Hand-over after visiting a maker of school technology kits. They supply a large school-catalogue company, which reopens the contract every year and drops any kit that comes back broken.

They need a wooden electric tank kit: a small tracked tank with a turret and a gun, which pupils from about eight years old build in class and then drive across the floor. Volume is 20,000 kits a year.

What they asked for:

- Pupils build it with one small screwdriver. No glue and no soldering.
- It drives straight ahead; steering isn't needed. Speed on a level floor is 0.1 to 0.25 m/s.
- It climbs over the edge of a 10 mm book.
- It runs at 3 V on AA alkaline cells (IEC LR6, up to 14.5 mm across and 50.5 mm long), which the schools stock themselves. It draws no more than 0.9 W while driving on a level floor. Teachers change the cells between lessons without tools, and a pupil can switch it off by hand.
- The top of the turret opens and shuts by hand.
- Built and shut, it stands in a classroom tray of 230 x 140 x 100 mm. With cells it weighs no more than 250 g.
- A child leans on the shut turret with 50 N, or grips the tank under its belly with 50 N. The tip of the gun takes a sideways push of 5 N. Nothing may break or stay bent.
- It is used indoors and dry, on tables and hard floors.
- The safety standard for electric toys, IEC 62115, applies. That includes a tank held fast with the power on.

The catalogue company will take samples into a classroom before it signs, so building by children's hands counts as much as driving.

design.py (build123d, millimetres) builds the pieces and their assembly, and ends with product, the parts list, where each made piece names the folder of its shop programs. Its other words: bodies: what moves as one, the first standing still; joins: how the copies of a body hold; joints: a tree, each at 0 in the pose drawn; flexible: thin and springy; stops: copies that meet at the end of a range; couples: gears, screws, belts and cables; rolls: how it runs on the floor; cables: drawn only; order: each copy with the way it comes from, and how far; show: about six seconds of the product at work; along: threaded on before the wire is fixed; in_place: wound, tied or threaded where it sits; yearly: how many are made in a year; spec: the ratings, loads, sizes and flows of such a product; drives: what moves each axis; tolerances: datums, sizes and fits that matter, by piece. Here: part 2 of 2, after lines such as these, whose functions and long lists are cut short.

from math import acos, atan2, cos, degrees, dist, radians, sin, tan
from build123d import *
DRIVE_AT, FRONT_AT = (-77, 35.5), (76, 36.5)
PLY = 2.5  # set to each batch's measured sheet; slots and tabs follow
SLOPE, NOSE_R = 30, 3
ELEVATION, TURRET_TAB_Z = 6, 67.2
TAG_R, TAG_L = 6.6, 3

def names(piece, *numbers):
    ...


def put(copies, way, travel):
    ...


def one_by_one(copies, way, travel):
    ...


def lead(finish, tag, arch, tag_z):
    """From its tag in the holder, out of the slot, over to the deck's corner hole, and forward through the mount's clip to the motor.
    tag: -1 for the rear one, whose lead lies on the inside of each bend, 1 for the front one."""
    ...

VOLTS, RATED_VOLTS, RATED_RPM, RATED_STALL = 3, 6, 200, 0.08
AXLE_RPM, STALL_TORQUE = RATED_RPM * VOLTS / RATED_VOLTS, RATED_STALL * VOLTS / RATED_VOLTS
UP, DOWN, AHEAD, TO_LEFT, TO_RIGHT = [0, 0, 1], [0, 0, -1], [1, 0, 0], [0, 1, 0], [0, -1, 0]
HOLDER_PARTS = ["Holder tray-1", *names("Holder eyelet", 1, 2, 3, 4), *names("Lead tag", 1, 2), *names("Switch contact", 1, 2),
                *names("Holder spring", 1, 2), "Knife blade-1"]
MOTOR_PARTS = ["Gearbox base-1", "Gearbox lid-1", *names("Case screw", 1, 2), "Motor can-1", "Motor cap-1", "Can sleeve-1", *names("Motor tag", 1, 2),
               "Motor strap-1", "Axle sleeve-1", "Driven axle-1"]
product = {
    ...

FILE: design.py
    # One rail, 3 V from two AA cells in series: 0.15 A free, 0.5 A stalled, on 26 AWG leads (2.2 A).
    # Rear cell's plus > eyelet and tag > red lead > motor > black lead > tag and spring > front cell > pivot eyelet >
    # knife blade > contact and spring > rear cell's minus. The knife is the only control, and opening it stops the drive.
    # There is no driver, brake, encoder, sensor or fuse: it is for alkaline cells only. Held fast, the motor takes 1.5 W
    # and stays under the 80 C that its case bears. No plug passes the deck's hole: the leads end bare and tinned.
    "cables": [lead("red pvc", -1, 8, DRIVE_AT[1] + TAG_R), lead("black pvc", 1, 6.6, DRIVE_AT[1] - TAG_R)],
    "order": [
        {"put": ["Deck-1"]},
        {"group": "turret", "steps": [
            {"put": ["Turret side-1"]},
            put(["Turret front-1"], TO_LEFT, 10),
            put(["Plate screw-9"], TO_RIGHT, 10),
            put(["Turret rear-1"], TO_LEFT, 10),
            put(["Plate screw-10"], TO_RIGHT, 10),
            *one_by_one(["Roof-1", "Turret side-2"], TO_LEFT, 10),
            put(names("Plate screw", 11, 12), TO_LEFT, 10)]},
        put(["@turret"], UP, 10),
        put(names("Plate screw", 13, 14), DOWN, 10),
        put(HOLDER_PARTS, UP, 20),
        put(["Motor mount-1"], DOWN, 10),
        put(names("Mount screw", 1, 2), UP, 25),
        # The leads go down through the deck. With the gear motor still in the hand, each end is hooked through a tag's eye
        # and twisted tight, without an iron. Then the motor is snapped in, and the leads are pushed into the mount's clip.
        put(MOTOR_PARTS, DOWN, 30),
        put(["Hull side-1"], TO_RIGHT, 25),  # each plate is screwed to this side at once, so only the glacis is held for the other
        put(names("Plate screw", 1, 2), TO_RIGHT, 10),
        {"put": ["Stern plate-1"], "path": [[0, PLY, 0], [25 * cos(radians(SLOPE)), 0, -25 * sin(radians(SLOPE))]]},
        put(["Plate screw-4"], TO_RIGHT, 10),
        put(["Bow plate-1"], TO_LEFT, 10),
        put(["Plate screw-3"], TO_RIGHT, 10),
        put(["Glacis-1"], TO_LEFT, 10),
        put(["Hull side-2"], TO_LEFT, 25),
        put(names("Plate screw", 5, 6, 7, 8), TO_LEFT, 10),
        put(names("Idler axle", 1, 2, 3), TO_LEFT, 100),
        put(names("End wheel", 1, 3) + names("Road wheel", 1, 3), TO_RIGHT, 25),
        put(names("End wheel", 2, 4) + names("Road wheel", 2, 4), TO_LEFT, 25),
        put(["Barrel-1"], [cos(radians(ELEVATION)), 0, sin(radians(ELEVATION))], 60),
        {"put": names("Track", 1, 2), "in_place": "wound"},  # each is a closed band, stretched over its wheels from the side
        *one_by_one(names("Cell", 1, 2), UP, 20),
    ],
    "show": [
        {"move": {"drive axle": 720}, "seconds": 1.6, "steady": True},
        {"move": {"switch": 82}, "seconds": 0.6},
        {"move": {"roof": 120}, "seconds": 0.9},
        {"move": {"roof": 0}, "seconds": 0.8},
        {"move": {"switch": 0}, "seconds": 0.5},
        {"move": {"drive axle": 1440}, "seconds": 1.6, "steady": True},
    ],
    "spec": {"size": [None, 123, 88], "grams": 210, "volts": VOLTS, "watts": 0.9,
             "loads": [{"joint": "drive axle", "newton_metres": STALL_TORQUE},
                       {"on": "Roof-1", "newtons": 50, "way": DOWN},  # a child leans on it
                       {"on": "Stern plate-1", "newtons": 50, "way": UP}]},  # or grips it under the belly
}
